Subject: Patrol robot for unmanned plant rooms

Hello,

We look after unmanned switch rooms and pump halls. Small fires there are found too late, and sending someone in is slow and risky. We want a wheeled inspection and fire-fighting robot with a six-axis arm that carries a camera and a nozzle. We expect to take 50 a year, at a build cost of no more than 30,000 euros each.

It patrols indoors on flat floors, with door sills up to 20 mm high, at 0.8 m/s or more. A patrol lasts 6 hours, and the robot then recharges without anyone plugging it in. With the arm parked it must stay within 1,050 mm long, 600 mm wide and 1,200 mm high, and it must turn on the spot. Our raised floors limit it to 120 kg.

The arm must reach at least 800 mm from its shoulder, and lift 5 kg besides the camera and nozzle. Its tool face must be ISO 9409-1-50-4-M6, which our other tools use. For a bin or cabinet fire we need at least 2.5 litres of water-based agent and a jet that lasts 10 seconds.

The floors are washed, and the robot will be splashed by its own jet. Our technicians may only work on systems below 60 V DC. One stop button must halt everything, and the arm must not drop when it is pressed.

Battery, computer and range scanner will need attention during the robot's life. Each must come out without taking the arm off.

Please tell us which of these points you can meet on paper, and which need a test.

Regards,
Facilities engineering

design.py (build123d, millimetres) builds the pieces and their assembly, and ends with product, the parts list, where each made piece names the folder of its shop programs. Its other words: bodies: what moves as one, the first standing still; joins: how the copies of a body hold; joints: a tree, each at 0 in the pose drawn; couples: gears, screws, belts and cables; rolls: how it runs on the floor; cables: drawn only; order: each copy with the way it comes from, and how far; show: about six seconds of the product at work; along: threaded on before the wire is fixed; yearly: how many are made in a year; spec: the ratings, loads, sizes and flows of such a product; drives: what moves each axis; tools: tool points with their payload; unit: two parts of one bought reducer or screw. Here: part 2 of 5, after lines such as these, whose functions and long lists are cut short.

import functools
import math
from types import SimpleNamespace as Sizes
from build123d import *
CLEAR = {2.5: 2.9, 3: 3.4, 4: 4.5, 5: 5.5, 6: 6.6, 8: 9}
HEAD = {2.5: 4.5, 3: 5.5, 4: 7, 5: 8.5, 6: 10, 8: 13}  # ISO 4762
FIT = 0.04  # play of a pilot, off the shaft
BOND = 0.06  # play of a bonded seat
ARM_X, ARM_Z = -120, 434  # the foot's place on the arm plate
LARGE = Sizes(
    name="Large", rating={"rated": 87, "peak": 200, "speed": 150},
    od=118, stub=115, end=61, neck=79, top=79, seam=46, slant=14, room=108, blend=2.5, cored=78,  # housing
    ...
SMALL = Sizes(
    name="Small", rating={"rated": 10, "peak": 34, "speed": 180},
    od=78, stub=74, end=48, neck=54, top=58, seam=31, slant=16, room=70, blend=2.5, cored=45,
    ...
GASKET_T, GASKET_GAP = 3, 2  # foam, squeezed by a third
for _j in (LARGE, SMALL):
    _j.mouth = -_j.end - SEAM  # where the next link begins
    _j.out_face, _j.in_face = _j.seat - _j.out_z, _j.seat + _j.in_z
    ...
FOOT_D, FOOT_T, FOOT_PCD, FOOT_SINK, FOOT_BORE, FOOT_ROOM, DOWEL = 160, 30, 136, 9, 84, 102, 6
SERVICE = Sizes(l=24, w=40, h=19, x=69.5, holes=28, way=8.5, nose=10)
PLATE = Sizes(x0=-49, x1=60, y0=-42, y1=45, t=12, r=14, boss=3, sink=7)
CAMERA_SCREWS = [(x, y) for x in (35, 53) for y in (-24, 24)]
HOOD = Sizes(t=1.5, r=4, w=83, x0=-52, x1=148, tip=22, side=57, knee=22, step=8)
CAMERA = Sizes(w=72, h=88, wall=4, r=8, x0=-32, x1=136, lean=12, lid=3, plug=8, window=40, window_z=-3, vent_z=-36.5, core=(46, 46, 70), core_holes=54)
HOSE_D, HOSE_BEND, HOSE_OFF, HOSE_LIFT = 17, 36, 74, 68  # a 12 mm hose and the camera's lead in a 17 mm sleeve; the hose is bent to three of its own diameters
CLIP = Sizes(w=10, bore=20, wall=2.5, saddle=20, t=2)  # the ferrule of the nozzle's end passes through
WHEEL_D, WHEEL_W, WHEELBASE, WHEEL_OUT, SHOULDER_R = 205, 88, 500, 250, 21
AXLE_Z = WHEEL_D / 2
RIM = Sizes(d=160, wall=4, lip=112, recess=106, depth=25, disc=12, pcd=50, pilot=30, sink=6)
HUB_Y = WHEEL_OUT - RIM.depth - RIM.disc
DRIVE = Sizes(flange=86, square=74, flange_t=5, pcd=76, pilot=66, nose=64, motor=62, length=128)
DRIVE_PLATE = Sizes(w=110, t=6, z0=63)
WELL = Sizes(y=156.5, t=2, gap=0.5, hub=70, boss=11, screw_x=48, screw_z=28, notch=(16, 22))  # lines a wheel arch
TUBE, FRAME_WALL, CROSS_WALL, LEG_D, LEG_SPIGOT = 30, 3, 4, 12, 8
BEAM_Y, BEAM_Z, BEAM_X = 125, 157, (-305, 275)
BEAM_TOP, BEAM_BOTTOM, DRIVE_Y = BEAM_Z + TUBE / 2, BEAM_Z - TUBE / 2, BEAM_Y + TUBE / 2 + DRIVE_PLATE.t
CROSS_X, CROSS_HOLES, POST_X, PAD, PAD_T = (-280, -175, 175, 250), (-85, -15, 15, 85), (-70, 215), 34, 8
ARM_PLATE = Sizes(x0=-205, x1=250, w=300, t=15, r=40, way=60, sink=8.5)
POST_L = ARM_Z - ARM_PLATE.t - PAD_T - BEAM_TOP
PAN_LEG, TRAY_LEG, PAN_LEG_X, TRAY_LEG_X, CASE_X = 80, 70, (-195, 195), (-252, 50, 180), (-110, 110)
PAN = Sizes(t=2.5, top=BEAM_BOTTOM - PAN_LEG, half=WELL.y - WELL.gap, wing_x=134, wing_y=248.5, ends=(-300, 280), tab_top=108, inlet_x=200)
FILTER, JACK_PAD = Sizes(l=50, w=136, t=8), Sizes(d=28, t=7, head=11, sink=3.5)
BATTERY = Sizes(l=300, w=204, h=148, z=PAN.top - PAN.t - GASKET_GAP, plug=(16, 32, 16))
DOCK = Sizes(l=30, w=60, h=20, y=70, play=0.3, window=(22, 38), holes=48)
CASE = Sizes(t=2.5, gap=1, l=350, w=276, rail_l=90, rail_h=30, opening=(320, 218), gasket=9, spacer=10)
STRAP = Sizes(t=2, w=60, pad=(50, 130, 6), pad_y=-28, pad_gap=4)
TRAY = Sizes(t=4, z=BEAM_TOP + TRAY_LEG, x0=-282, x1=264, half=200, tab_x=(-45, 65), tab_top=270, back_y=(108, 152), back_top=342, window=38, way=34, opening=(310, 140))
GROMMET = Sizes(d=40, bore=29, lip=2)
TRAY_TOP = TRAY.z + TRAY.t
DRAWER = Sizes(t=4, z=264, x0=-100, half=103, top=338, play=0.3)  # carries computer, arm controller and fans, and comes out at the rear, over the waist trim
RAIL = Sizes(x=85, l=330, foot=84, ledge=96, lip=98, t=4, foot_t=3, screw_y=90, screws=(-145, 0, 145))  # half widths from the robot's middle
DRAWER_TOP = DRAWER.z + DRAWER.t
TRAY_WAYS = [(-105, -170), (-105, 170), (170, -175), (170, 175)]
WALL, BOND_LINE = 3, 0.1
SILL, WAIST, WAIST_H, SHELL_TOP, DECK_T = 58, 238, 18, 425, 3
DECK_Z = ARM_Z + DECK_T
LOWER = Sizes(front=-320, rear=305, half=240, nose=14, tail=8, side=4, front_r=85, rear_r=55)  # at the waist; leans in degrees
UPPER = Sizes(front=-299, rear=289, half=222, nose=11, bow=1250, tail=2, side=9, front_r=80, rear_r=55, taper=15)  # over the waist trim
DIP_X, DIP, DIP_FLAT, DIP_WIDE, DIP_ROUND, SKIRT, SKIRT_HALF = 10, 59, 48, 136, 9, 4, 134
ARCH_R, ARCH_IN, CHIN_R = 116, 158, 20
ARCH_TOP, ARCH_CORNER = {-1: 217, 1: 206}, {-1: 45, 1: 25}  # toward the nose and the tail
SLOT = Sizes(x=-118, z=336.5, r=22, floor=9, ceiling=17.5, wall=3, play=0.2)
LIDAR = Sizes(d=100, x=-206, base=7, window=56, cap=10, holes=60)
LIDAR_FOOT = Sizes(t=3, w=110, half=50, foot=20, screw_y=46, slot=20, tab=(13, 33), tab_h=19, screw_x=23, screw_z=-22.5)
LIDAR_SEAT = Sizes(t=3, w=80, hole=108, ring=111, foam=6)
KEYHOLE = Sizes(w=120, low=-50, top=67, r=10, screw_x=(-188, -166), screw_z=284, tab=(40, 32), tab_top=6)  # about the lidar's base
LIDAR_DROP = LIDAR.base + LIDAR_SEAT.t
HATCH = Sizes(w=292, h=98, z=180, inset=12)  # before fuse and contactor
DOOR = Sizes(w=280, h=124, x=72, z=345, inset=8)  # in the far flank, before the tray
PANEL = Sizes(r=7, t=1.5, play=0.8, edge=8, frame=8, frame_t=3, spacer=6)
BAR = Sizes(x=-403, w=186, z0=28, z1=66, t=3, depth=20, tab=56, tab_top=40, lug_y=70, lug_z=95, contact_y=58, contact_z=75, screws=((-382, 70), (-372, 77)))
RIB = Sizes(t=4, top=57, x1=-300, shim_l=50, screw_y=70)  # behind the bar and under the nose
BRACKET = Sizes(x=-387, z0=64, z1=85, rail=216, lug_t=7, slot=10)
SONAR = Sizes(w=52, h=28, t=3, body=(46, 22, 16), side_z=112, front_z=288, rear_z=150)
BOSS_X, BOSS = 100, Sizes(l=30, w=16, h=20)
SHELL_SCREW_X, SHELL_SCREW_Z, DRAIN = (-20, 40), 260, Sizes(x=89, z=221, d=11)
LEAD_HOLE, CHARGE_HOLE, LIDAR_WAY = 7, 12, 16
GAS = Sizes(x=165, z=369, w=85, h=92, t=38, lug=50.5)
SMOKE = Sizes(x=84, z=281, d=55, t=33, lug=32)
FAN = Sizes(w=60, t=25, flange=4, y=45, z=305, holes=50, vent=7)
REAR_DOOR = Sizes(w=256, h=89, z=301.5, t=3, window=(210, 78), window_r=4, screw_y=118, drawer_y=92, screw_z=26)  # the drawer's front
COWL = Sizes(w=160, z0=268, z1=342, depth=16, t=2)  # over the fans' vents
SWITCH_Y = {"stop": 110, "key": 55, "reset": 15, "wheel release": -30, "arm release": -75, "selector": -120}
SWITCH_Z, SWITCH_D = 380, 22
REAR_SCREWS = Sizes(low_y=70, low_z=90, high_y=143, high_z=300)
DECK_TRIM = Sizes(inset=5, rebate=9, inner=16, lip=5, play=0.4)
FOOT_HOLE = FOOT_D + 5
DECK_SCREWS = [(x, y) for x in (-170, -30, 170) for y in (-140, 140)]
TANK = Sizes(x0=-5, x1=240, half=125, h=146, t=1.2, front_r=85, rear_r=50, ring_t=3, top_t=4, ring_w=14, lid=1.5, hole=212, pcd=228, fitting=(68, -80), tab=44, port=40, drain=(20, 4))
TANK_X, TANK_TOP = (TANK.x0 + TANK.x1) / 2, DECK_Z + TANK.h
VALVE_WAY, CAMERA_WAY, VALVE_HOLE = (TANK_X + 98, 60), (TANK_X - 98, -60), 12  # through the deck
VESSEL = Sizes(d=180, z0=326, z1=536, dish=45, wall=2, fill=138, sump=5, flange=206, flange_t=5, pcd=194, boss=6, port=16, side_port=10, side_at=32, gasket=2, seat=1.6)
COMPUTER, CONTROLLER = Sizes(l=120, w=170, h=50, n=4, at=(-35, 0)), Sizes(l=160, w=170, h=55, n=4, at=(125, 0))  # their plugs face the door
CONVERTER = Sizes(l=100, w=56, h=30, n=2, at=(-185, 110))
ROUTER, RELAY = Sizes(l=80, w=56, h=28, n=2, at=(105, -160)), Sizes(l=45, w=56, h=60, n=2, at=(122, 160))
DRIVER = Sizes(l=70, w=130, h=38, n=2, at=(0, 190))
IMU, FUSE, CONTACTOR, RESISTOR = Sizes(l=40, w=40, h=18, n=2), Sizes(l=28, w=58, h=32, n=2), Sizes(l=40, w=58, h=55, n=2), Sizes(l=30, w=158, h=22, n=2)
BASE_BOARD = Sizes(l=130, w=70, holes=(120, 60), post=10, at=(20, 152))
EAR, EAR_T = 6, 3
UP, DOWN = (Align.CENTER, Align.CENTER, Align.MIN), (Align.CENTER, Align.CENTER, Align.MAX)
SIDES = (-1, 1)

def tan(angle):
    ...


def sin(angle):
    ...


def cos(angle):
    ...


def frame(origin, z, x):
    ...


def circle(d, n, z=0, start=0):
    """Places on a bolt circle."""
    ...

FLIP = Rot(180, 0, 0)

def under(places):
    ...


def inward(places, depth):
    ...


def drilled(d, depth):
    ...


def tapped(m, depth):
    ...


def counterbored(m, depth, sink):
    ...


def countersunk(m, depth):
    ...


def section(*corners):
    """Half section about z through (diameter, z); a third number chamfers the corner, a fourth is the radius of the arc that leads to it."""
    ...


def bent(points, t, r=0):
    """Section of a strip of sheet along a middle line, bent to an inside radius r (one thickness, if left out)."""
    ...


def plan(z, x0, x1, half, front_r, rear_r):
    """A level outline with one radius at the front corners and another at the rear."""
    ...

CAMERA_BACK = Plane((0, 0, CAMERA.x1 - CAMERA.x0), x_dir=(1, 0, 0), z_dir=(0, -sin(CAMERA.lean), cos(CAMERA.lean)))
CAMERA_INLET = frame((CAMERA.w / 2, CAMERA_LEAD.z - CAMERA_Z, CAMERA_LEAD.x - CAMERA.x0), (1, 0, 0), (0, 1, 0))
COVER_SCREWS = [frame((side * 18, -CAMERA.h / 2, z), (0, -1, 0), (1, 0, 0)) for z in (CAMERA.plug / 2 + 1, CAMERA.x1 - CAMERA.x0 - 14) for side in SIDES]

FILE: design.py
def hose_end(e, thread, bore):
    """A swivel nut and its crimped ferrule."""
    with BuildPart() as part:
        with BuildSketch():
            RegularPolygon(e.across / 2, 6, major_radius=False)
        extrude(amount=e.nut)
        revolve(section((0, e.nut), (e.ferrule, e.nut, 1.5), (e.ferrule, e.l, 0.5), (0, e.l)), Axis.Z)
        with Locations(FLIP):
            drilled(thread, e.engaged)
            drilled(bore, e.l)
    return part.part


def make_camera_hood():
    h, top = HOOD, -PLATE.t
    y = (h.w - h.t) / 2
    with BuildPart() as part:
        extrude(Plane.YZ.offset(h.x0) * bent([(-y, top - h.side), (-y, top - h.t / 2), (y, top - h.t / 2), (y, top - h.side)], h.t, h.r), amount=h.x1 - h.x0, dir=(1, 0, 0))
        with BuildSketch(Plane.XZ):  # the sides are cut back toward the front
            Polygon((h.x0, top - h.tip), (h.x0, top - h.side), (h.knee + 2, top - h.side), (h.knee, top - h.side + h.step), align=None)
        extrude(amount=h.w, both=True, mode=Mode.SUBTRACT)
        with Locations(*[(x, y, top) for x, y in CAMERA_SCREWS]):
            drilled(CLEAR[4], h.t)
    return part.part


def camera_outline(inset=0):
    with BuildSketch(mode=Mode.PRIVATE) as outline:
        RectangleRounded(CAMERA.w - 2 * inset, CAMERA.h - 2 * inset, CAMERA.r - inset)
    return outline.sketch


def make_camera_body():
    c = CAMERA
    with BuildPart() as part:
        with BuildSketch():
            add(camera_outline())
            add(camera_outline(c.wall), mode=Mode.SUBTRACT)
        extrude(amount=c.x1 - c.x0 + 20)
        split(bisect_by=CAMERA_BACK, keep=Keep.BOTTOM)
        with Locations(*[frame((y, c.h / 2, x - c.x0), (0, 1, 0), (1, 0, 0)) for x, y in CAMERA_SCREWS]):
            drilled(4, c.wall)
        with Locations(CAMERA_INLET):
            drilled(VALVE_HOLE, c.wall)
        with Locations(*COVER_SCREWS):
            countersunk(3, c.wall)
    return part.part


CORE_SCREWS = [Pos(side * CAMERA.core_holes / 2, CAMERA.window_z, CAMERA.plug) for side in SIDES]


def make_camera_front():
    c = CAMERA
    with BuildPart() as part:
        extrude(camera_outline(), amount=-c.lid)
        extrude(camera_outline(c.wall + 0.2), amount=c.plug + 1)
        with Locations(Pos(0, c.window_z, -c.lid) * FLIP):
            drilled(c.window + 0.2, 2)
            drilled(c.window - 4, 20)
        with Locations(Pos(0, c.vent_z + 2, -c.lid) * FLIP):  # breather and drain: the camera module is sealed in itself
            drilled(3.4, c.lid + c.plug + 1)
        with Locations(*[place * Pos(0, 0, 1) for place in CORE_SCREWS]):
            tapped(3, 6)
        with Locations(*inward(COVER_SCREWS[:2], c.wall + 0.2)):
            tapped(3, 5)
    return part.part


def make_camera_back():
    c = CAMERA
    with BuildPart() as part:
        extrude(camera_outline(), amount=c.x1 - c.x0 + 20)
        split(bisect_by=CAMERA_BACK.offset(c.lid), keep=Keep.BOTTOM)
        split(bisect_by=CAMERA_BACK, keep=Keep.TOP)
        with BuildPart():  # the rim that enters the body
            with BuildSketch():
                add(camera_outline(c.wall + 0.3))
                RectangleRounded(c.w - 2 * c.wall - 6, c.h - 2 * c.wall - 16, 3, mode=Mode.SUBTRACT)
            extrude(amount=c.x1 - c.x0 + 20)
            split(bisect_by=CAMERA_BACK.offset(1), keep=Keep.BOTTOM)
            split(bisect_by=CAMERA_BACK.offset(-c.plug - 3), keep=Keep.TOP)
        with Locations(*inward(COVER_SCREWS[2:], c.wall + 0.3)):
            drilled(4, 7)
    return part.part


def make_camera_window():
    with BuildPart() as part:
        Cylinder(CAMERA.window / 2, 2, align=UP)
    return part.part


def make_camera_core():
    w, h, long = CAMERA.core
    with BuildPart() as part:
        Box(w, h, long, align=UP)
        Box(CAMERA.core_holes + 8, 12, 3, align=UP)
        with Locations((0, 8), (0, -8)):  # visible and thermal lens
            Cylinder(7, 8, align=DOWN)
        with Locations(*[Rot(0, 0, side + angle) * Pos(14, 0) for side in (0, 180) for angle in (-35, 0, 35)]):  # infrared lamps
            Cylinder(2, 8, align=DOWN)
        with Locations(*[(side * CAMERA.core_holes / 2, 0, 3) for side in SIDES]):
            drilled(CLEAR[3], 3)
    return part.part


def hose_clip(barrel, off, start, arc):
    """A closed eye with rounded mouths, in which the hose slides at the distance off from a joint's axis. Its saddle is bonded on so many degrees of the barrel."""
    c = CLIP
    with BuildPart() as part:
        with BuildSketch():
            with Locations((off, 0)):
                Circle(c.bore / 2 + c.wall)
            with Locations((barrel / 2 - 3, 0)):
                Rectangle(off - barrel / 2 + 3, c.saddle - 4, align=(Align.MIN, Align.CENTER))
            with Locations((off, 0)):
                Circle(c.bore / 2, mode=Mode.SUBTRACT)
        extrude(amount=c.w / 2, both=True)
        fillet([edge for edge in part.edges().filter_by(GeomType.CIRCLE) if abs(edge.radius - c.bore / 2) < 0.01], 1.5)
        with BuildSketch(Plane.XY.rotated((0, -start, 0))), Locations((barrel / 2 - 1, 0)):
            Rectangle(c.t + 1, c.saddle, align=(Align.MIN, Align.CENTER))
        revolve(axis=Axis((0, 0, 0), (0, -1, 0)), revolution_arc=arc)
        Cylinder(barrel / 2, 2 * c.saddle, rotation=(90, 0, 0), mode=Mode.SUBTRACT)
    return part.part


WRIST_HOSE_OFF, WRIST_HOSE_X = (SMALL.od + CLIP.bore) / 2 + CLIP.wall, -30


def make_elbow_hose_clip():
    return hose_clip(LARGE.od, HOSE_OFF, -7, 42)


def make_wrist_hose_clip():
    return hose_clip(SMALL.od, WRIST_HOSE_OFF, -30, 60)


# ======== Wheels: z along the axle, outward from the hub face ========
TYRE_OUT = WHEEL_OUT - HUB_Y


def rim_section():
    r, back = RIM, TYRE_OUT - WHEEL_W + 2
    return section((r.d - 2 * r.wall, back, 0.5), (r.d, back, 0.5), (r.d, r.disc, 1), (r.lip, r.disc), (r.lip, TYRE_OUT - 1, 0.5), (r.recess, TYRE_OUT - 1, 1), (r.recess, r.disc),
                   (0, r.disc), (0, 4), (r.pilot + FIT, 4), (r.pilot + FIT, 0, 0.5), (r.d - 2 * r.wall, 0))


def make_rim():
    with BuildPart() as part:
        revolve(rim_section(), Axis.Z)
        with Locations(*circle(RIM.pcd, 6, RIM.disc, 30)):
            counterbored(5, RIM.disc, RIM.sink)
    return part.part


def make_tyre():
    back = TYRE_OUT - WHEEL_W
    with BuildPart() as part:
        with BuildSketch(Plane.XZ) as cut:
            Polygon((RIM.d / 2, back), (WHEEL_D / 2, back), (WHEEL_D / 2, TYRE_OUT), (RIM.lip / 2, TYRE_OUT), (RIM.lip / 2, RIM.disc), (RIM.d / 2, RIM.disc), align=None)
            fillet(cut.vertices().group_by(Axis.X)[-1], SHOULDER_R)
        revolve(axis=Axis.Z)
    return part.part


DRIVE_OUT = HUB_Y - DRIVE_Y


def make_wheel_drive_case():
    d = DRIVE
    with BuildPart() as part:
        revolve(section((0, -d.length), (d.motor - 8, -d.length, 2), (d.motor - 8, 24 - d.length), (d.motor, 24 - d.length, 1), (d.motor, -8), (d.pilot - 0.1, -8, 1), (d.pilot - 0.1, 0), (d.flange, 0),
                        (d.flange, d.flange_t), (d.nose, d.flange_t), (d.nose, DRIVE_OUT - 10.5, 1), (40.1, DRIVE_OUT - 10.5), (40.1, 15), (0, 15)), Axis.Z)
        Box(d.square, d.square, 3 * d.length, mode=Mode.INTERSECT)
        with Locations(*circle(d.pcd, 4, d.flange_t, 45)):
            drilled(CLEAR[5], d.flange_t)
    return part.part


def make_wheel_drive_output():
    with BuildPart() as part:
        revolve(section((0, 15.2), (40, 15.2), (40, DRIVE_OUT - 10.3), (DRIVE.nose - 1, DRIVE_OUT - 10.3), (DRIVE.nose - 1, DRIVE_OUT), (RIM.pilot, DRIVE_OUT), (RIM.pilot, DRIVE_OUT + 3, 0.5), (0, DRIVE_OUT + 3)), Axis.Z)
        with Locations(*circle(RIM.pcd, 6, DRIVE_OUT, 30)):
            drilled(5, 8.5)
    return part.part


# ======== Frame ========
def frame_tube(length, t=FRAME_WALL):
    with BuildSketch(mode=Mode.PRIVATE) as wall:
        RectangleRounded(TUBE, TUBE, t)
        Rectangle(TUBE - 2 * t, TUBE - 2 * t, mode=Mode.SUBTRACT)
    return extrude(wall.sketch, amount=length, mode=Mode.PRIVATE)


def on_tube(at):
    """On a tube that runs along z; its +y is up."""
    return frame((0, TUBE / 2, at), (0, 1, 0), (1, 0, 0))


def make_long_beam():
    with BuildPart() as part:
        add(frame_tube(BEAM_X[1] - BEAM_X[0]))
        with Locations(*[Rot(0, 0, turn) * on_tube(x - BEAM_X[0]) for turn, xs in ((0, TRAY_LEG_X), (180, PAN_LEG_X + CASE_X)) for x in xs]):  # for the legs
            drilled(LEG_SPIGOT, FRAME_WALL)
    return part.part


def leg_section(length):
    spigot = LEG_SPIGOT - 0.1
    return section((0, -FRAME_WALL), (spigot, -FRAME_WALL, 0.5), (spigot, 0), (LEG_D, 0), (LEG_D, length), (0, length))


def leg(length):
    """Plugged into a long beam and welded; the pan or the tray is screwed to its end."""
    with BuildPart() as part:
        revolve(leg_section(length), Axis.Z)
        with Locations((0, 0, length)):
            tapped(5, 11)
    return part.part


def make_pan_leg():
    return leg(PAN_LEG)


def make_tray_leg():
    return leg(TRAY_LEG)


CROSS_L = 2 * BEAM_Y - TUBE


def make_cross_member():
    with BuildPart() as part:
        add(frame_tube(CROSS_L, CROSS_WALL))
        with Locations(*[on_tube(CROSS_L / 2 + y) for y in CROSS_HOLES]):
            drilled(4, CROSS_WALL)
    return part.part


def make_post():
    with BuildPart() as part:
        add(frame_tube(POST_L))
        with Locations(on_tube(20)):  # vent
            drilled(5.5, FRAME_WALL)
    return part.part


def make_post_pad():
    with BuildPart() as part:
        with BuildSketch():
            RectangleRounded(PAD, PAD, 3)
        extrude(amount=PAD_T)
        with Locations((0, 0, PAD_T)):
            drilled(8, PAD_T)
    return part.part


WELL_HOLES = [Pos(side * WELL.screw_x, WELL.screw_z) for side in SIDES]


def make_drive_plate():
    p = DRIVE_PLATE
    with BuildPart() as part:
        with BuildSketch() as outline:
            with Locations((0, p.z0 - AXLE_Z)):
                Rectangle(p.w, BEAM_TOP - 8 - p.z0, align=(Align.CENTER, Align.MIN))
            fillet(outline.vertices().group_by(Axis.Y)[0], 30)
            Circle(DRIVE.pilot / 2 + 0.2, mode=Mode.SUBTRACT)
        extrude(amount=-p.t)
        with Locations(*circle(DRIVE.pcd, 4, 0, 45)):
            drilled(5, p.t)
        with Locations(*WELL_HOLES):
            drilled(4, p.t)
    return part.part


POSTS = [(x, side * BEAM_Y) for x in POST_X for side in SIDES]
VESSEL_HOLES, TANK_HOLES = [Pos(TANK_X, 0) * place for place in circle(VESSEL.pcd, 4)], [Pos(TANK_X, 0) * place for place in circle(TANK.pcd, 4, 0, 45)]


def arm_plate_outline():
    p = ARM_PLATE
    return plan(0, p.x0, p.x1, p.w / 2, p.r, p.r)


def make_arm_plate():
    p = ARM_PLATE
    with BuildPart() as part:
        extrude(arm_plate_outline(), amount=-p.t)
        with Locations((TANK_X, 0)):
            drilled(VESSEL.d + 2, p.t)
        with Locations((ARM_X, 0)):
            drilled(p.way, p.t)
            with Locations(*circle(FOOT_PCD, 4, 0, 45)):
                drilled(8, p.t)
            with Locations(*circle(FOOT_PCD, 2, 0, 90)):
                drilled(DOWEL, 10)
        with Locations(*POSTS):
            counterbored(8, p.t, p.sink)
        with Locations(*VESSEL_HOLES):
            drilled(5, p.t)
        with Locations(*TANK_HOLES, *DECK_SCREWS):
            tapped(4, 9)
        with Locations(VALVE_WAY, CAMERA_WAY, (ARM_X + SERVICE.x, 0)):  # the leads of valve, camera and service socket
            drilled(VALVE_HOLE, p.t)
    return part.part


PAN_LEGS, TRAY_LEGS, CASE_LEGS = ([(x, side * BEAM_Y) for x in xs for side in SIDES] for xs in (PAN_LEG_X, TRAY_LEG_X, CASE_X))


def jack_pad_section():
    p = JACK_PAD
    return section((CLEAR[5], 0), (p.d, 0, 0.5), (p.d, p.t, 1), (p.head, p.t), (p.head, p.t - p.sink), (CLEAR[5], p.t - p.sink))


def make_jack_pad():
    """Under each outer pan leg. With these on the 300 mm posts of the service stand, a scissor jack lowers the battery, and it is drawn out between the wheels."""
    with BuildPart() as part:
        revolve(jack_pad_section(), Axis.Z)
    return part.part


def make_battery_case():
    """A closed plate that seals the opening in the belly pan, and comes down with the battery when its four screws are out."""
    c = CASE
    with BuildPart() as part:
        with BuildSketch(Plane.XY.offset(BATTERY.z)):
            RectangleRounded(c.l, c.w, 10)
            with Locations(*CASE_LEGS):
                Circle(CLEAR[5] / 2, mode=Mode.SUBTRACT)
        extrude(amount=-c.t)
    return part.part


def make_case_rail():
    """Welded on the case round each end of the battery: it locates the battery and stiffens the plate."""
    c = CASE
    x, y = BATTERY.l / 2 + c.gap + c.t / 2, BATTERY.w / 2 + c.gap + c.t / 2
    with BuildPart() as part:
        extrude(bent([(x - c.rail_l, -y), (x, -y), (x, y), (x - c.rail_l, y)], c.t), amount=c.rail_h, dir=(0, 0, 1))
    return part.part


def make_case_gasket():
    """Spacers under the case's screws set the squeeze."""
    long, wide = (size + 2 * CASE.gap for size in CASE.opening)
    with BuildPart() as part:
        with BuildSketch():
            RectangleRounded(long + 2 * CASE.gasket, wide + 2 * CASE.gasket, 6 + CASE.gasket)
            RectangleRounded(long, wide, 6, mode=Mode.SUBTRACT)
        extrude(amount=GASKET_T)
    return part.part


STRAP_TOP = BATTERY.z + BATTERY.h + STRAP.pad_gap + STRAP.t
DOCK_AT, DOCK_HOLES = Pos(0, DOCK.y, STRAP_TOP), [Pos(0, side * DOCK.holes / 2) for side in SIDES]


def make_battery_strap():
    t, y = STRAP.t, BATTERY.w / 2 + 4
    with BuildPart() as part:
        half = [(y, STRAP_TOP - t / 2), (y, BEAM_TOP + t / 2), (BEAM_Y + 5, BEAM_TOP + t / 2)]
        extrude(Plane.YZ * bent([(-y, z) for y, z in half[::-1]] + half, t), amount=STRAP.w / 2, both=True)
        with BuildSketch(DOCK_AT):
            RectangleRounded(*DOCK.window, 3)
            with Locations(*DOCK_HOLES):
                Circle(CLEAR[4] / 2)
        extrude(amount=-t, mode=Mode.SUBTRACT)
    return part.part


def make_battery_pad():
    with BuildPart() as part:
        with BuildSketch():
            RectangleRounded(*STRAP.pad[:2], 5)
        extrude(amount=-STRAP.pad[2])
    return part.part


def make_battery():
    with BuildPart() as part:
        Box(BATTERY.l, BATTERY.w, BATTERY.h, align=UP)
        chamfer(part.edges(), 3)
        with Locations((0, DOCK.y, BATTERY.h)):  # the plug that rises into the dock
            Box(*BATTERY.plug, align=UP)
        chamfer(part.faces().sort_by(Axis.Z)[-1].edges(), 2)
    return part.part


def make_battery_dock():
    """All leads of the battery end here. Its insert floats by 2 mm, and finds the plug as the battery is lifted in."""
    long, wide, high = BATTERY.plug
    with BuildPart() as part:
        Box(DOCK.l, DOCK.w, DOCK.h, align=UP)
        Box(long + 2 * DOCK.play, wide + 2 * DOCK.play, high - STRAP.pad_gap - STRAP.t + 1, align=UP, mode=Mode.SUBTRACT)
        chamfer(part.faces().sort_by(Axis.Z)[0].inner_wires()[0].edges(), 1)
        with Locations(*under(DOCK_HOLES)):
            drilled(4, 8)
    return part.part


# ======== Shells ========
def lower_front(z):
    return LOWER.front - (WAIST - z) * tan(LOWER.nose)


def lower_rear(z):
    return LOWER.rear + (WAIST - z) * tan(LOWER.tail)


def lower_half(z):
    return LOWER.half + (WAIST - z) * tan(LOWER.side)


def upper_front(z):
    rise = z - WAIST - WAIST_H
    return UPPER.front + rise * tan(UPPER.nose) + rise**2 / UPPER.bow


def upper_slope(z):
    return math.degrees(math.atan(tan(UPPER.nose) + 2 * (z - WAIST - WAIST_H) / UPPER.bow))


def upper_rear(z):
    return UPPER.rear - (z - WAIST - WAIST_H) * tan(UPPER.tail)


def upper_half(z):
    return UPPER.half - (z - WAIST - WAIST_H) * tan(UPPER.side)


def lower_plan(z, inset=0, at=None):
    s = LOWER
    return plan(at or z, lower_front(z) + inset / cos(s.nose), lower_rear(z) - inset / cos(s.tail), lower_half(z) - inset / cos(s.side), s.front_r - inset, s.rear_r - inset)


def upper_plan(z, inset=0, at=None):
    s = UPPER
    return plan(at or z, upper_front(z) + inset / cos(upper_slope(z)), upper_rear(z) - inset / cos(s.tail), upper_half(z) - inset / cos(s.side), s.front_r - (z - WAIST - WAIST_H) / s.taper - inset, s.rear_r - inset)


UPPER_BOTTOM = WAIST - DIP - SKIRT


@functools.cache
def lower_skin(inset=0, past=0):
    return loft([lower_plan(z, inset) for z in (SILL - past, WAIST + past)], mode=Mode.PRIVATE)


@functools.cache
def upper_skin(inset=0, past=0):
    low, top = UPPER_BOTTOM - past, SHELL_TOP + past
    return loft([upper_plan(low + (top - low) * k / 4, inset) for k in range(5)], mode=Mode.PRIVATE)


def on_nose(y, z):
    return frame((lower_front(z), y, z), (-cos(LOWER.nose), 0, sin(LOWER.nose)), (0, -1, 0))


def on_tail(y, z):
    return frame((lower_rear(z), y, z), (cos(LOWER.tail), 0, sin(LOWER.tail)), (0, 1, 0))


def on_sill(side, x, z):
    return frame((x, side * lower_half(z), z), (0, side * cos(LOWER.side), sin(LOWER.side)), (-side, 0, 0))


def on_brow(z):
    return frame((upper_front(z), 0, z), (-cos(upper_slope(z)), 0, sin(upper_slope(z))), (0, -1, 0))


def on_back(y, z):
    return frame((upper_rear(z), y, z), (cos(UPPER.tail), 0, sin(UPPER.tail)), (0, 1, 0))

def on_flank(side, x, z):
    return frame((x, side * upper_half(z), z), (0, side * cos(UPPER.side), sin(UPPER.side)), (-side, 0, 0))


def waist_line():
    """x and drop at each station of the dip in the waist."""
    ease = DIP_ROUND * DIP / (DIP_WIDE - DIP_FLAT)
    half = [(DIP_FLAT - DIP_ROUND, DIP), (DIP_FLAT, DIP - ease / 4), (DIP_FLAT + DIP_ROUND, DIP - ease), (DIP_WIDE - DIP_ROUND, ease), (DIP_WIDE, ease / 4), (DIP_WIDE + DIP_ROUND, 0)]
    return [(DIP_X - x, drop) for x, drop in half[::-1]] + [(DIP_X + x, drop) for x, drop in half]


HATCH_AT, GAS_AT, SMOKE_AT = on_nose(0, HATCH.z), on_flank(-1, GAS.x, GAS.z), on_flank(-1, SMOKE.x, SMOKE.z)
DOOR_AT = on_flank(1, DOOR.x, DOOR.z)
LOWER_SONARS = [on_sill(-1, DIP_X, SONAR.side_z), on_sill(1, DIP_X, SONAR.side_z), on_tail(0, SONAR.rear_z)]
LUGS = [on_nose(side * BAR.lug_y, BAR.lug_z) for side in SIDES]
CHARGE_WAYS = [on_nose(side * BAR.contact_y, BAR.contact_z + 4) for side in SIDES]
TAIL_SCREWS = [on_tail(side * REAR_SCREWS.low_y, REAR_SCREWS.low_z) for side in SIDES]
SHELL_SCREWS = [on_flank(side, x, SHELL_SCREW_Z) for side in SIDES for x in SHELL_SCREW_X] + [on_back(side * REAR_SCREWS.high_y, REAR_SCREWS.high_z) for side in SIDES]
SENSOR_SCREWS = [GAS_AT * Pos(side * GAS.lug, 0) for side in SIDES] + [SMOKE_AT * Pos(side * SMOKE.lug, 0) for side in SIDES]
GAS_WAY = GAS_AT * Pos(-15, -GAS.h / 2 - 42)
REAR_DOOR_AT = on_back(0, REAR_DOOR.z)
REAR_DOOR_SEAT = REAR_DOOR_AT * Pos(0, 0, GASKET_GAP)
DOOR_HOLES, DRAWER_HOLES = ([Pos(side * y, up * REAR_DOOR.screw_z) for side in SIDES for up in SIDES] for y in (REAR_DOOR.screw_y, REAR_DOOR.drawer_y))
FAN_PLACES = [Pos(side * FAN.y, FAN.z - REAR_DOOR.z) for side in SIDES]
FANS = [REAR_DOOR_SEAT * place for place in FAN_PLACES]
FAN_SCREWS = [fan * Pos(side * FAN.holes / 2, side * FAN.holes / 2) for fan in FANS for side in SIDES]
SWITCHES = {name: on_back(y, SWITCH_Z) for name, y in SWITCH_Y.items()}
DRAIN_AT, COWL_AT = on_flank(-1, DRAIN.x, DRAIN.z), REAR_DOOR_SEAT * Pos(0, COWL.z0 - REAR_DOOR.z, REAR_DOOR.t)
BOSSES = [Rot(0, 0, turn) * Pos(x, 0, 0) for turn in (0, 180) for x in (-BOSS_X, BOSS_X)]
BOSS_Y = lower_half(PAN.top) - WALL / cos(LOWER.side)


def arch_from_side(end, inset=0):
    with BuildSketch(Plane.XZ, mode=Mode.PRIVATE) as arch:
        with Locations((end * WHEELBASE / 2, AXLE_Z)):
            Circle(ARCH_R - inset)
            Rectangle(2 * (ARCH_R - inset), AXLE_Z - 30, align=(Align.CENTER, Align.MAX))
        with Locations((end * (WHEELBASE / 2 + 70), 30)):
            Rectangle(140, ARCH_TOP[end] - inset - 30, align=(Align.CENTER, Align.MIN))
    return arch.sketch


def arch_from_end(end):
    with BuildSketch(Plane.YZ, mode=Mode.PRIVATE) as arch:
        top, low, chin, out = ARCH_TOP[end], SILL - 0.2, ARCH_IN - CHIN_R - 10, LOWER.half + 35
        Polygon((chin, 30), (out, 30), (out, top), (ARCH_IN, top), (ARCH_IN, low), (chin, low), align=None)
        fillet(arch.vertices().sort_by_distance((ARCH_IN, top, 0))[0], ARCH_CORNER[end])
        fillet(arch.vertices().sort_by_distance((ARCH_IN, low, 0))[0], CHIN_R)
    return arch.sketch


def wheel_arch(end):
    """The far arch: round in the side, and open toward the nose or the tail."""
    side, face = arch_from_side(end), arch_from_end(end)
    with BuildPart(mode=Mode.PRIVATE) as arch:
        extrude(Pos(0, ARCH_IN + ARCH_CORNER[end] + 2, 0) * side, amount=100, dir=(0, 1, 0))
        extrude(Pos(end * WHEELBASE / 2, 0, 0) * face, amount=135, dir=(end, 0, 0))
    return arch.part


def waist_dip():
    line = [(x, WAIST - drop) for x, drop in waist_line()]
    with BuildSketch(Plane.XZ, mode=Mode.PRIVATE) as dip:
        Polygon(*line, (line[-1][0] + 20, WAIST), (line[-1][0] + 20, WAIST + 30), (line[0][0] - 20, WAIST + 30), (line[0][0] - 20, WAIST), align=None)
    return dip.sketch


def hatch_window():
    with BuildSketch(Plane(HATCH_AT), mode=Mode.PRIVATE) as window:
        RectangleRounded(HATCH.w + 2 * PANEL.play, HATCH.h + 2 * PANEL.play, PANEL.r + PANEL.play)
    return window.sketch


def cutting_plane(place, rise=0):
    """In the middle of a wall: square to the robot, or rising like the lidar's slot."""
    wall = Plane(place).offset(-WALL / 2)
    way = Vector(wall.z_dir.X, wall.z_dir.Y).normalized() * cos(rise) + Vector(0, 0, sin(rise))
    return Plane(wall.origin, x_dir=wall.x_dir, z_dir=way)


def sonar_window(place, rise=0):
    with BuildSketch(cutting_plane(place, rise), mode=Mode.PRIVATE) as window:
        SlotOverall(SONAR.body[0] + 1.2, SONAR.body[1] + 1.2)
    return window.sketch


def door_window():
    with BuildSketch(cutting_plane(DOOR_AT), mode=Mode.PRIVATE) as window:
        RectangleRounded(DOOR.w + 2 * PANEL.play, DOOR.h * cos(UPPER.side) + 2 * PANEL.play, PANEL.r + PANEL.play)
    return window.sketch


def drawer_window():
    with BuildSketch(cutting_plane(REAR_DOOR_AT), mode=Mode.PRIVATE) as window:
        RectangleRounded(*REAR_DOOR.window, REAR_DOOR.window_r)
    return window.sketch


def through(sketch, reach=8):
    return extrude(sketch, amount=reach, both=True, mode=Mode.PRIVATE)


@functools.cache
def lower_openings():
    """Wheel arches, the dip in the waist, the hatch and the sensors' windows."""
    arches = [arch for far in map(wheel_arch, SIDES) for arch in (far, far.mirror(Plane.XZ))]
    return [*arches, through(waist_dip(), 300), through(hatch_window()), *(through(sonar_window(place)) for place in LOWER_SONARS)]


def make_lower_shell():
    outside, inside, openings = lower_skin(), lower_skin(WALL, 5), lower_openings()
    with BuildPart() as part:
        add(outside)
        add([inside, *openings], mode=Mode.SUBTRACT)
        split(bisect_by=Plane.XY.offset(WAIST - BOND_LINE), keep=Keep.BOTTOM)
        with Locations(*inward(LUGS, -1)):
            drilled(CLEAR[5], WALL + 2)
        with Locations(*inward(TAIL_SCREWS, -1)):
            drilled(CLEAR[4], WALL + 2)
        with Locations(*inward(CHARGE_WAYS, -1)):
            drilled(CHARGE_HOLE, WALL + 2)
    return part.part


@functools.cache
def wheel_well(end):
    """Keeps spray out of the base. It goes in through the far arch, and is screwed to the drive plate. The bead of silicone that closes its seams with pan and shell is left out"""
    w, axle = WELL, frame((end * WHEELBASE / 2, WELL.y + WELL.t, AXLE_Z), (0, 1, 0), (-1, 0, 0))
    outside, inside, skin = arch_from_side(end, w.gap), arch_from_side(end, w.gap + w.t), lower_skin(WALL + w.gap)
    with BuildPart() as part:
        extrude(Pos(0, w.y, 0) * outside, amount=110, dir=(0, 1, 0))
        extrude(Pos(0, w.y + w.t, 0) * inside, amount=110, dir=(0, 1, 0), mode=Mode.SUBTRACT)
        add(skin, mode=Mode.INTERSECT)
        with Locations((lower_front(ARCH_TOP[-1]) + w.notch[0], 0, ARCH_TOP[-1] - w.notch[1])):  # passes the corner of the nose
            Box(60, 600, 60, align=(Align.MAX, Align.CENTER, Align.MIN), mode=Mode.SUBTRACT)
        with Locations(*[axle * hole for hole in WELL_HOLES]):
            Cylinder(w.boss / 2, w.y + w.t - DRIVE_Y, align=DOWN)
            drilled(CLEAR[4], 20)
        with Locations(axle):
            drilled(w.hub, w.t)
    return part.part


def make_well_seal():
    """Closes the well round the standing nose of the wheel drive."""
    bore, seat, lip = DRIVE.nose - 0.8, WELL.hub + 0.3, WELL.hub + 5
    with BuildPart() as part:
        revolve(section((bore, -WELL.t, 0.4), (seat, -WELL.t, 0.4), (seat, 0), (lip, 0), (lip, 1.5), (bore, 1.5)), Axis.Z)
    return part.part


def make_far_front_wheel_well():
    return wheel_well(-1)


def make_far_rear_wheel_well():
    return wheel_well(1)


def make_near_front_wheel_well():
    return mirror(wheel_well(-1), Plane.XZ)


def make_near_rear_wheel_well():
    return mirror(wheel_well(1), Plane.XZ)


def slot_lips(grown):
    """Where floor and ceiling of the lidar's slot leave its round end, with the angle at which each rises toward the front."""
    s, r = SLOT, SLOT.r + grown
    return (Vector(s.x - r * sin(s.floor), s.z - r * cos(s.floor)), s.floor), (Vector(s.x + r * sin(s.ceiling), s.z + r * cos(s.ceiling)), s.ceiling)


def slot_from_side(grown):
    (low, floor), (high, ceiling) = slot_lips(grown)
    with BuildSketch(Plane.XZ, mode=Mode.PRIVATE) as slot:
        with BuildLine():
            ThreePointArc(low, (SLOT.x + SLOT.r + grown, SLOT.z), high)
            Polyline(high, high + Vector(-200, 200 * tan(ceiling)), low + Vector(-200, 200 * tan(floor)), low)
        make_face()
    return slot.sketch


LIDAR_AT = frame((LIDAR.x, 0, SLOT.z - SLOT.r / cos(SLOT.floor) + (SLOT.x - LIDAR.x) * tan(SLOT.floor)), (sin(SLOT.floor), 0, cos(SLOT.floor)), (cos(SLOT.floor), 0, -sin(SLOT.floor)))
LINER_SCREWS = [on_flank(1, x, KEYHOLE.screw_z) for x in KEYHOLE.screw_x]
LINER_TAB_AT = on_flank(1, sum(KEYHOLE.screw_x) / 2, KEYHOLE.screw_z)


def keyhole(grown=0):
    """The lidar's way out through the far flank"""
    k = KEYHOLE
    with BuildSketch(Plane(LIDAR_AT * Rot(90, 0, 0)), mode=Mode.PRIVATE) as way, Locations((0, (k.low + k.top) / 2)):
        RectangleRounded(k.w + 2 * grown, k.top - k.low + 2 * grown, k.r + grown)
    return way.sketch


def to_far_side(sketch):
    return extrude(Pos(0, LIDAR.d, 0) * sketch, amount=UPPER.half, dir=(0, 1, 0), mode=Mode.PRIVATE)


def upper_openings():
    """The lidar's slot and its way out, the door, the drawer's window and the sonar's; the shell reaches down only behind the dip of the waist."""
    hems = [Pos(DIP_X + end * (SKIRT_HALF + 150), 0, WAIST - SKIRT) * Box(300, 600, 80, align=DOWN, mode=Mode.PRIVATE) for end in SIDES]
    return [*hems, through(slot_from_side(SLOT.wall + SLOT.play), 300), to_far_side(keyhole(SLOT.play)), through(door_window(), 16), through(drawer_window()),
            through(sonar_window(on_brow(SONAR.front_z), SLOT.floor))]


def make_upper_shell():
    outside, inside, openings = upper_skin(), upper_skin(WALL, 5), upper_openings()
    with BuildPart() as part:
        add(outside)
        add([inside, *openings], mode=Mode.SUBTRACT)
        split(bisect_by=Plane.XY.offset(SHELL_TOP - BOND_LINE), keep=Keep.BOTTOM)
        with Locations(*inward(SHELL_SCREWS + [REAR_DOOR_AT * hole for hole in DOOR_HOLES], -1)):
            drilled(CLEAR[4], WALL + 2)
        with Locations(*inward(SENSOR_SCREWS, -1)):
            drilled(CLEAR[3], WALL + 2)
        with Locations(*inward([GAS_WAY, SMOKE_AT], -1)):
            drilled(LEAD_HOLE, WALL + 2)
        with Locations(*inward([DRAIN_AT], -1)):
            drilled(DRAIN.d, WALL + 2)
        with Locations(*inward(SWITCHES.values(), -1)):
            drilled(SWITCH_D + 0.5, WALL + 2)
    return part.part


def make_rear_door():
    """It stays on the drawer. With its four outer screws out, and the plugs pulled through the side door, the drawer slides out."""
    r = REAR_DOOR
    with BuildPart() as part:
        with BuildSketch():
            RectangleRounded(r.w, r.h, PANEL.r)
            with Locations(*DOOR_HOLES, *DRAWER_HOLES):
                Circle(CLEAR[4] / 2, mode=Mode.SUBTRACT)
            with Locations(*FAN_PLACES), GridLocations(FAN.holes / 4, FAN.holes / 4, 5, 5):  # vents
                Circle(FAN.vent / 2, mode=Mode.SUBTRACT)
        extrude(amount=r.t)
    return part.part


def make_rear_door_gasket():
    """Spacers in its holes set the squeeze."""
    r = REAR_DOOR
    with BuildPart() as part:
        with BuildSketch():
            RectangleRounded(r.w, r.h, PANEL.r)
            RectangleRounded(*r.window, r.window_r, mode=Mode.SUBTRACT)
            with Locations(*DOOR_HOLES):
                Circle(HEAD[4] / 2, mode=Mode.SUBTRACT)
        extrude(amount=GASKET_T)
    return part.part


def make_fan_cowl():
    """Open only at the bottom."""
    c, high = COWL, COWL.z1 - COWL.z0
    with BuildPart() as part:
        Box(c.w, high, c.depth, align=(Align.CENTER, Align.MIN, Align.MIN))
        chamfer(part.edges().filter_by(Axis.X).sort_by_distance((0, high, c.depth))[0], 1.5 * c.t)
        Box(c.w - 4 * c.t, high - 2 * c.t, c.depth - c.t, align=(Align.CENTER, Align.MIN, Align.MIN), mode=Mode.SUBTRACT)
    return part.part


def make_vent_plug():
    with BuildPart() as part:
        revolve(section((0, -WALL - 2), (DRAIN.d + 4, -WALL - 2, 0.5), (DRAIN.d + 4, -WALL), (DRAIN.d + 0.3, -WALL), (DRAIN.d + 0.3, 0, 0.4), (0, 0)), Axis.Z)
    return part.part


@functools.cache
def slot_liner():
    wedge, room, skin = through(slot_from_side(SLOT.wall), 260), through(slot_from_side(0), 270), upper_skin()
    with BuildPart() as part:
        add(wedge)
        add(skin, mode=Mode.INTERSECT)
        add(room, mode=Mode.SUBTRACT)
        with Locations(LIDAR_AT):
            Cylinder(LIDAR_SEAT.hole / 2, 20, mode=Mode.SUBTRACT)
            with Locations((0, 0, LIDAR.window)):
                Cylinder(LIDAR.d / 2 + 1, 60, mode=Mode.SUBTRACT)
    return part.part


def make_near_liner():
    whole = slot_liner()
    with BuildPart() as part:
        add(whole)
        split(bisect_by=Plane.XZ, keep=Keep.TOP)
    return part.part


def make_far_liner():
    """It is held by two screws in the patch that fills the lidar's way out, and slides out sideways. The bead of peelable silicone on its seams is left out"""
    whole, outside, inside, room, way = slot_liner(), upper_skin(), upper_skin(WALL, 5), through(slot_from_side(SLOT.wall / 2), 270), to_far_side(keyhole())
    with BuildPart() as part:
        add(whole)
        split(bisect_by=Plane.XZ, keep=Keep.BOTTOM)
        with BuildPart():  # the patch
            add(outside)
            add(way, mode=Mode.INTERSECT)
            add([inside, room], mode=Mode.SUBTRACT)
        with Locations(*inward(LINER_SCREWS, -1)):
            drilled(CLEAR[3], WALL + 2)
    return part.part


def make_liner_tab():
    """Bonded behind the shell, under the lidar's way out."""
    with BuildPart() as part:
        with BuildSketch(), Locations((0, KEYHOLE.tab_top)):
            RectangleRounded(*KEYHOLE.tab, 3, align=(Align.CENTER, Align.MAX))
        extrude(amount=-PANEL.frame_t)
        with Locations(*[LINER_TAB_AT.inverse() * place for place in LINER_SCREWS]):
            drilled(3, PANEL.frame_t)
    return part.part


def quarter(whole, end):
    """The near half of a trim, before (-1) or behind (1) the middle of the dip."""
    with BuildPart() as part:
        add(whole)
        split(bisect_by=Plane.XZ, keep=Keep.TOP)
        split(bisect_by=Plane.YZ.offset(DIP_X), keep=Keep.TOP if end > 0 else Keep.BOTTOM)
    return part.part


@functools.cache
def waist_trim():
    """Bonded round the hem of the upper shell; it only lies on the lower shell."""
    top, gap, land, line = WAIST + WAIST_H, SLOT.play, 1.5, waist_line()
    outside = [lower_plan(WAIST), lower_plan(WAIST, at=WAIST + land), upper_plan(top, -land)]
    inside = [upper_plan(z, -gap) for z in (WAIST - 2, top + 2)]
    stations = []
    for x, drop in line:
        z0, z1, off = WAIST - drop, top - drop, 1 / cos(UPPER.side)
        corners = [(lower_half(z0), z0), (lower_half(z0), z0 + land), (upper_half(z1) + land * off, z1), (upper_half(z1) + gap * off, z1), (upper_half(z0) + gap * off, z0)]
        stations.append(Face(Wire.make_polygon([(x, -y, z) for y, z in corners])))
    with BuildPart() as part:
        loft(outside, ruled=True)
        loft(inside, mode=Mode.SUBTRACT)
        with Locations((DIP_X, 0, WAIST)):
            Box(line[-1][0] - line[0][0], 600, 100, mode=Mode.SUBTRACT)
        loft(stations, ruled=True)
    return part.part


def make_near_front_waist_trim():
    return quarter(waist_trim(), -1)


def make_near_rear_waist_trim():
    return quarter(waist_trim(), 1)


def make_far_front_waist_trim():
    return mirror(make_near_front_waist_trim(), Plane.XZ)


def make_far_rear_waist_trim():
    return mirror(make_near_rear_waist_trim(), Plane.XZ)


@functools.cache
def deck_trim():
    t, top = DECK_TRIM, DECK_Z
    outside, lip = [upper_plan(SHELL_TOP), upper_plan(top, t.inset)], upper_plan(SHELL_TOP, WALL + 0.6)
    rebate, opening = upper_plan(top, t.rebate, at=ARM_Z - GASKET_GAP), upper_plan(top, t.inner)
    with BuildPart() as part:
        loft(outside)
        extrude(lip, amount=-t.lip)
        extrude(rebate, amount=10, mode=Mode.SUBTRACT)
        extrude(opening, amount=-30, mode=Mode.SUBTRACT)
    return part.part


def make_near_front_deck_trim():
    return quarter(deck_trim(), -1)


def make_near_rear_deck_trim():
    return quarter(deck_trim(), 1)


def make_far_front_deck_trim():
    return mirror(make_near_front_deck_trim(), Plane.XZ)


def make_far_rear_deck_trim():
    return mirror(make_near_rear_deck_trim(), Plane.XZ)


def make_deck_gasket():
    t, low = DECK_TRIM, ARM_Z - (GASKET_GAP + GASKET_T) / 2
    outside, inside = upper_plan(DECK_Z, t.rebate + t.play, at=low), upper_plan(DECK_Z, t.inner - t.play, at=low)
    with BuildPart() as part:
        extrude(outside, amount=GASKET_T)
        extrude(inside, amount=GASKET_T, mode=Mode.SUBTRACT)
    return part.part


def make_foot_seal():
    bore, seat, lip = FOOT_D - 1, FOOT_HOLE + 0.3, FOOT_HOLE + 4
    with BuildPart() as part:
        revolve(section((bore, 0), (seat, 0, 0.4), (seat, DECK_T), (lip, DECK_T), (lip, DECK_T + 1), (bore, DECK_T + 1, 0.8)), Axis.Z)
    return part.part


def make_deck_cover():
    outline = upper_plan(DECK_Z, DECK_TRIM.rebate + DECK_TRIM.play)
    with BuildPart() as part:
        extrude(outline, amount=-DECK_T)
        with Locations((0, 0, DECK_Z)):
            with Locations((ARM_X, 0)):
                drilled(FOOT_HOLE, DECK_T)
            with Locations((TANK_X, 0)):
                drilled(VESSEL.d + 2, DECK_T)
            with Locations(VALVE_WAY, CAMERA_WAY):
                drilled(VALVE_HOLE, DECK_T)
            with Locations(*VESSEL_HOLES):
                drilled(CLEAR[5], DECK_T)
            with Locations(*TANK_HOLES):
                drilled(CLEAR[4], DECK_T)
            with Locations(*DECK_SCREWS):
                countersunk(4, DECK_T)
    return part.part


def make_shell_boss():
    b = BOSS
    with BuildPart() as part:
        with BuildSketch(Plane.YZ):
            Polygon((BOSS_Y - b.w, PAN.top), (BOSS_Y, PAN.top), (BOSS_Y - b.h * tan(LOWER.side), PAN.top + b.h), (BOSS_Y - 5, PAN.top + b.h), (BOSS_Y - b.w, PAN.top + 11), align=None)
        extrude(amount=b.l / 2, both=True)
        with Locations(Pos(0, BOSS_Y - 10, PAN.top) * FLIP):
            drilled(5, 9)
    return part.part


def panel_holes(p):
    return [Pos(x * (p.w / 2 - p.inset), y * (p.h / 2 - PANEL.edge)) for x in (-1, 0, 1) for y in SIDES]


def panel_opening(p):
    return RectangleRounded(p.w - 2 * (p.inset + PANEL.edge), p.h - 4 * PANEL.edge, 5, mode=Mode.PRIVATE)


def panel(p):
    with BuildPart() as part:
        with BuildSketch():
            RectangleRounded(p.w, p.h, PANEL.r)
            with Locations(*panel_holes(p)):
                Circle(CLEAR[3] / 2, mode=Mode.SUBTRACT)
        extrude(amount=PANEL.t)
    return part.part


def panel_gasket(p):
    """Spacers in its holes set the squeeze"""
    with BuildPart() as part:
        with BuildSketch():
            RectangleRounded(p.w, p.h, PANEL.r)
            add(panel_opening(p), mode=Mode.SUBTRACT)
            with Locations(*panel_holes(p)):
                Circle(PANEL.spacer / 2, mode=Mode.SUBTRACT)
        extrude(amount=GASKET_T)
    return part.part


def panel_frame(p):
    with BuildPart() as part:
        with BuildSketch():
            RectangleRounded(p.w + 2 * PANEL.frame, p.h + 2 * PANEL.frame, 8)
            add(panel_opening(p), mode=Mode.SUBTRACT)
        extrude(amount=-PANEL.frame_t)
        with Locations(*panel_holes(p)):
            drilled(3, PANEL.frame_t)
    return part.part


def make_hatch():
    return panel(HATCH)


def make_hatch_gasket():
    return panel_gasket(HATCH)


def make_hatch_frame():
    return panel_frame(HATCH)


def make_door():
    return panel(DOOR)


def make_door_gasket():
    return panel_gasket(DOOR)


def make_door_frame():
    return panel_frame(DOOR)


CHEEK_SCREWS = [frame((x, side * BAR.w / 2, z), (0, side, 0), (1, 0, 0)) for side in SIDES for x, z in BAR.screws]
CONTACTS = [frame((BRACKET.x, side * BAR.contact_y, BAR.contact_z), (-1, 0, 0), (0, 1, 0)) for side in SIDES]


def make_front_bar():
    b, back = BAR, BAR.screws[1][0] + 6
    x, y, top = b.x + b.t / 2, (b.w - b.t) / 2, BRACKET.z1 - 1
    with BuildPart() as part:
        extrude(Plane.XY.offset(b.z0) * bent([(back, -y), (x, -y), (x, y), (back, y)], b.t), amount=top - b.z0, dir=(0, 0, 1))
        with BuildSketch(Plane.XZ):  # the cheeks rise to the bracket
            Polygon((b.x, b.z0), (b.x + b.depth, b.z0), (b.x + b.depth, BRACKET.z0 - 2), (back, BRACKET.z0 + 4), (back, top), (b.x + b.depth + 8, top), (b.x + 2 * b.t, b.z1), (b.x, b.z1), align=None)
        extrude(amount=b.w, both=True, mode=Mode.INTERSECT)
        with BuildPart():  # the tongue that leads the robot onto its charging post
            root, tip = Vector(x, 0, b.z1 + 3), Vector(BRACKET.x - 2, 0, top + 2)
            extrude(Plane.XZ * bent([(x, b.z1 - 5), (root.X, root.Z), (tip.X, tip.Z)], b.t), amount=b.tab / 2, both=True)
            with BuildSketch(Plane(tip, x_dir=(0, 1, 0), z_dir=Vector(0, 1, 0).cross(root - tip))):
                Polygon((b.tab_top / 2, 0), (b.tab / 2, 0), (b.tab / 2, (root - tip).length - 3), align=None)
                mirror(about=Plane.YZ)
            extrude(amount=b.t, both=True, mode=Mode.SUBTRACT)
        with Locations(*CHEEK_SCREWS):
            drilled(CLEAR[4], b.t)
    return part.part


RIB_W, SHIM_T, SHIM_X = BAR.w - 2 * BAR.t - 0.4, PAN.top - PAN.t - RIB.top, RIB.x1 - RIB.shim_l / 2
RIB_SCREWS = [(SHIM_X, side * RIB.screw_y) for side in SIDES]


def make_bar_rib():
    """Welded behind the bar: it stiffens the span, and leads a push into the belly pan."""
    with BuildPart() as part:
        with BuildSketch(Plane.XY.offset(RIB.top)):
            with Locations(((BAR.x + BAR.t + RIB.x1) / 2, 0)):
                RectangleRounded(RIB.x1 - BAR.x - BAR.t, RIB_W, BAR.t + 1)
            with Locations(*RIB_SCREWS):
                Circle(CLEAR[6] / 2, mode=Mode.SUBTRACT)
        extrude(amount=-RIB.t)
    return part.part


def make_bar_shim():
    """Keeps the rib clear of the shell's sill."""
    with BuildPart() as part:
        with BuildSketch(Plane.XY.offset(RIB.top)):
            with Locations((SHIM_X, 0)):
                RectangleRounded(RIB.shim_l - 6, RIB_W - 10, 3)
            with Locations(*RIB_SCREWS):
                Circle(CLEAR[6] / 2, mode=Mode.SUBTRACT)
        extrude(amount=SHIM_T)
    return part.part


def make_bar_bracket():
    k, inside = BRACKET, BAR.w - 2 * BAR.t
    with BuildPart() as part:
        with BuildSketch(Plane.XZ):
            Polygon((k.x, k.z0), (lower_front(k.z0), k.z0), (lower_front(k.z1), k.z1), (k.x + 3, k.z1), (k.x, k.z1 - 3), align=None)
        extrude(amount=inside / 2, both=True)
        with BuildSketch(Plane(on_nose(0, k.z1))) as lugs:  # rail and lugs on the nose
            Rectangle(k.rail, 12, align=(Align.CENTER, Align.MAX))
            with Locations(*[(side * BAR.lug_y, -2) for side in SIDES]):
                Trapezoid(46, 21, 62, align=(Align.CENTER, Align.MIN))
            fillet(lugs.vertices().group_by(Axis.Y)[-1], 5)
            with Locations(*[(side * BAR.lug_y, (BAR.lug_z - k.z1) / cos(LOWER.nose)) for side in SIDES]):
                SlotOverall(k.slot, CLEAR[5], rotation=90, mode=Mode.SUBTRACT)
        extrude(amount=k.lug_t - 3)
        with Locations(*inward(CHEEK_SCREWS, BAR.t)):
            drilled(5, 9.5)
        with Locations(*CONTACTS):
            drilled(10, 40)
        with Locations(*inward(CONTACTS, 12)):  # room for the leads
            drilled(15, 30)
    return part.part


def make_charging_contact():
    with BuildPart() as part:
        revolve(section((0, -12), (10 - BOND, -12), (10 - BOND, 0), (15, 0), (15, 2), (9, 2), (9, 6, 1.5), (0, 6)), Axis.Z)
    return part.part


def unit_holes(u):
    return [Pos(x, side * (u.w / 2 + EAR)) for x in ((0,) if u.n == 2 else (15 - u.l / 2, u.l / 2 - 15)) for side in SIDES]


DRIVERS = [Pos(DRIVER.at[0], side * DRIVER.at[1], PAN.top) * Rot(0, 0, 90) for side in SIDES]
CONVERTERS = [Pos(CONVERTER.at[0], -side * CONVERTER.at[1], TRAY_TOP) for side in SIDES]
COMPUTER_AT, CONTROLLER_AT = (Pos(*u.at, DRAWER_TOP) for u in (COMPUTER, CONTROLLER))
ROUTER_AT, RELAY_AT, BOARD_AT = (Pos(*u.at, TRAY_TOP) for u in (ROUTER, RELAY, BASE_BOARD))
DRAWER_UNIT_HOLES = [at * hole for at, u in ((COMPUTER_AT, COMPUTER), (CONTROLLER_AT, CONTROLLER)) for hole in unit_holes(u)]
RAILS, RAIL_HOLES = [Pos(RAIL.x, 0, TRAY_TOP) * Rot(0, 0, turn) for turn in (0, 180)], [Pos(x, RAIL.screw_y) for x in RAIL.screws]
TRAY_UNITS = [(ROUTER_AT, ROUTER), (RELAY_AT, RELAY), *((at, CONVERTER) for at in CONVERTERS)]
TRAY_UNIT_HOLES = [at * hole for at, u in TRAY_UNITS for hole in unit_holes(u)]
DRIVER_HOLES = [at * hole for at in DRIVERS for hole in unit_holes(DRIVER)]
FUSE_AT, CONTACTORS, RESISTOR_AT, IMU_AT = Pos(CROSS_X[0], 50, BEAM_TOP), [Pos(x, -50, BEAM_TOP) for x in CROSS_X[:2]], Pos(CROSS_X[3], 0, BEAM_TOP), Pos(0, 0, STRAP_TOP)
FRAME_UNIT_HOLES = [at * hole for at, u in ((FUSE_AT, FUSE), *((at, CONTACTOR) for at in CONTACTORS), (RESISTOR_AT, RESISTOR)) for hole in unit_holes(u)]
BOARD_HOLES = [Pos(x * BASE_BOARD.holes[0] / 2, y * BASE_BOARD.holes[1] / 2) for x in SIDES for y in SIDES]
LIDAR_FEET = [(LIDAR.x + way * (LIDAR_FOOT.half + LIDAR_FOOT.foot - 6), y) for way in SIDES for y in (-LIDAR_FOOT.screw_y, LIDAR_FOOT.screw_y)]
LIDAR_SCREWS = [LIDAR_AT * Pos(0, side * LIDAR.holes / 2, -LIDAR_DROP) * FLIP for side in SIDES]
LIDAR_TAB_Y = LIDAR_FOOT.w / 2 + 2 * LIDAR_FOOT.t  # the face on which the plate's tab is screwed to the bracket's
LIDAR_TAB_HOLES = [frame((side * LIDAR_FOOT.screw_x, LIDAR_TAB_Y, LIDAR_FOOT.screw_z), (0, 1, 0), (1, 0, 0)) for side in SIDES]


def make_belly_pan():
    p, z = PAN, PAN.top - PAN.t / 2
    front, rear = (WALL + p.t / 2) / cos(LOWER.nose), (WALL + p.t / 2) / cos(LOWER.tail)
    with BuildPart() as part:
        with BuildSketch(Plane.XY.offset(p.top)):
            with Locations((p.ends[0], 0)):
                Rectangle(p.ends[1] - p.ends[0], 2 * p.half, align=(Align.MIN, Align.CENTER))
            RectangleRounded(2 * p.wing_x, 2 * p.wing_y, 3)
            RectangleRounded(*CASE.opening, 5, mode=Mode.SUBTRACT)
            with GridLocations(2 * p.inlet_x, 0, 2, 1), GridLocations(14, 0, 3, 1):  # air inlets, under the filter mats
                SlotOverall(120, 6, rotation=90, mode=Mode.SUBTRACT)
        extrude(amount=-p.t)
        line = [(lower_front(p.tab_top) + front, p.tab_top), (lower_front(z) + front, z), (lower_rear(z) - rear, z), (lower_rear(p.tab_top) - rear, p.tab_top)]
        for points in (line[:2] + [(p.ends[0], z)], [(p.ends[1], z)] + line[2:]):
            extrude(Plane.XZ * bent(points, p.t), amount=p.half, both=True)
        with Locations(*[(x, y, p.top) for x, y in RIB_SCREWS]):
            drilled(CLEAR[6], p.t)
        with Locations(*inward(LUGS, WALL)):
            drilled(CLEAR[5], p.t)
        with Locations(*inward(CHARGE_WAYS, WALL)):
            drilled(CHARGE_HOLE, p.t)
        with Locations(*inward(TAIL_SCREWS, WALL), *DRIVER_HOLES):
            drilled(CLEAR[4], p.t)
        with Locations(*[(x, y, p.top) for x, y in PAN_LEGS + CASE_LEGS]):
            drilled(CLEAR[5], p.t)
        with Locations(*[boss * Pos(0, BOSS_Y - 10, p.top) for boss in BOSSES]):
            drilled(CLEAR[4], p.t)
    return part.part


def make_filter_mat():
    with BuildPart() as part:
        Box(FILTER.l, FILTER.w, FILTER.t, align=UP)
    return part.part


def make_tray():
    t, z = TRAY, TRAY.z + TRAY.t / 2
    side, rear = (WALL + t.t / 2) / cos(UPPER.side), (WALL + t.t / 2) / cos(UPPER.tail)
    with BuildPart() as part:
        extrude(plan(t.z, t.x0, t.x1, t.half, 70, 45), amount=t.t)
        half = [(upper_half(z) - side, z), (upper_half(t.tab_top) - side, t.tab_top)]
        extrude(Plane.YZ.offset(t.tab_x[0]) * bent([(-y, h) for y, h in half[::-1]] + half, t.t), amount=t.tab_x[1] - t.tab_x[0], dir=(1, 0, 0))
        for way in SIDES:  # a tab on each side of the drawer
            extrude(Plane.XZ.offset(way * t.back_y[0]) * bent([(t.x1 - 10, z), (upper_rear(z) - rear, z), (upper_rear(t.back_top) - rear, t.back_top)], t.t), amount=t.back_y[1] - t.back_y[0], dir=(0, -way, 0))
        with BuildSketch(Plane.XY.offset(t.z)):
            with Locations((RAIL.x, 0)):  # the air rises here to the drawer
                RectangleRounded(*t.opening, 15)
            with Locations(*POSTS):
                RectangleRounded(t.window, t.window, 3)
            with Locations(*TRAY_WAYS):
                Circle(t.way / 2)
            with Locations(*TRAY_LEGS):
                Circle(CLEAR[5] / 2)
        extrude(amount=t.t, mode=Mode.SUBTRACT)
        with Locations(*TRAY_UNIT_HOLES, *[(x, y, TRAY_TOP) for x, y in LIDAR_FEET], *inward(SHELL_SCREWS + [REAR_DOOR_AT * hole for hole in DOOR_HOLES], WALL),
                       *[rail * hole for rail in RAILS for hole in RAIL_HOLES]):
            drilled(4, t.t)
        with Locations(*[BOARD_AT * hole for hole in BOARD_HOLES]):
            drilled(3, t.t)
    return part.part


def make_drawer():
    d, z = DRAWER, DRAWER.z + DRAWER.t / 2
    out = (GASKET_GAP - d.t / 2) / cos(UPPER.tail)
    with BuildPart() as part:
        extrude(Plane.XZ * bent([(d.x0, z), (upper_rear(z) + out, z), (upper_rear(d.top) + out, d.top)], d.t), amount=d.half, both=True)
        with BuildSketch(Plane.XY.offset(d.z)):  # windows under the units
            for u in (COMPUTER, CONTROLLER):
                with Locations(u.at):
                    RectangleRounded(u.l - 30, u.w - 30, 15)
        extrude(amount=d.t, mode=Mode.SUBTRACT)
        with Locations(*DRAWER_UNIT_HOLES, *FAN_SCREWS, *[REAR_DOOR_SEAT * hole for hole in DRAWER_HOLES]):
            drilled(4, d.t)
        with Locations(*FANS):
            drilled(FAN.w - 6, d.t)
    return part.part


def make_drawer_rail():
    """The edge of the drawer slides between its ledge and its lip."""
    r, wall = RAIL, DRAWER.half + DRAWER.play
    ledge, lip = DRAWER.z - TRAY_TOP, DRAWER_TOP + DRAWER.play - TRAY_TOP
    with BuildPart() as part:
        with BuildSketch(Plane.YZ):
            Polygon((r.foot, 0), (wall + r.t, 0), (wall + r.t, lip + r.foot_t), (r.lip, lip + r.foot_t), (r.lip, lip), (wall, lip), (wall, ledge), (r.ledge, ledge), (r.ledge, ledge - r.t),
                    (wall, ledge - 2 * r.t), (wall, r.foot_t), (r.foot, r.foot_t), align=None)
        extrude(amount=r.l / 2, both=True)
        with Locations(*inward(RAIL_HOLES, -r.foot_t)):
            drilled(CLEAR[4], r.foot_t)
    return part.part

def make_grommet():
    low, top = -GROMMET.lip, TRAY.t + GROMMET.lip
    with BuildPart() as part:
        revolve(section((GROMMET.bore, low, 0.8), (GROMMET.d, low, 1), (GROMMET.d, 0), (TRAY.way, 0), (TRAY.way, TRAY.t), (GROMMET.d, TRAY.t), (GROMMET.d, top, 1), (GROMMET.bore, top, 0.8)), Axis.Z)
    return part.part


def make_lidar_bracket():
    """The lidar's plate slides onto it from the far side, with its lead and its screws in the slot."""
    f, top = LIDAR_FOOT, -LIDAR_DROP - LIDAR_FOOT.t / 2
    middle, z = (LIDAR_AT * Pos(0, 0, top)).position, TRAY_TOP + f.t / 2
    legs = [(x, middle.Z + (middle.X - x) * tan(SLOT.floor)) for x in (LIDAR.x - f.half, LIDAR.x + f.half)]
    tab = bent([(f.w / 2 - 5, top), (LIDAR_TAB_Y - f.t / 2, top), (LIDAR_TAB_Y - f.t / 2, -LIDAR_DROP - f.tab_h)], f.t)
    with BuildPart() as part:
        line = [(legs[0][0] - f.foot, z), (legs[0][0], z), *legs, (legs[1][0], z), (legs[1][0] + f.foot, z)]
        extrude(Plane.XZ * bent(line, f.t), amount=f.w / 2, both=True)
        for side in SIDES:
            extrude(LIDAR_AT * (Plane.YZ.offset(side * f.tab[0]) * tab), amount=f.tab[1] - f.tab[0], dir=Plane(LIDAR_AT).x_dir * side)
        with BuildSketch(Plane(LIDAR_AT).offset(-LIDAR_DROP)), Locations((0, LIDAR.holes / 2)):
            SlotCenterToCenter(2 * LIDAR.holes, f.slot, rotation=90)
        extrude(amount=-f.t, mode=Mode.SUBTRACT)
        with Locations(*[(x, y, TRAY_TOP + f.t) for x, y in LIDAR_FEET]):
            drilled(CLEAR[4], f.t)
        with Locations(*[LIDAR_AT * hole for hole in LIDAR_TAB_HOLES]):
            drilled(4, f.t)
    return part.part
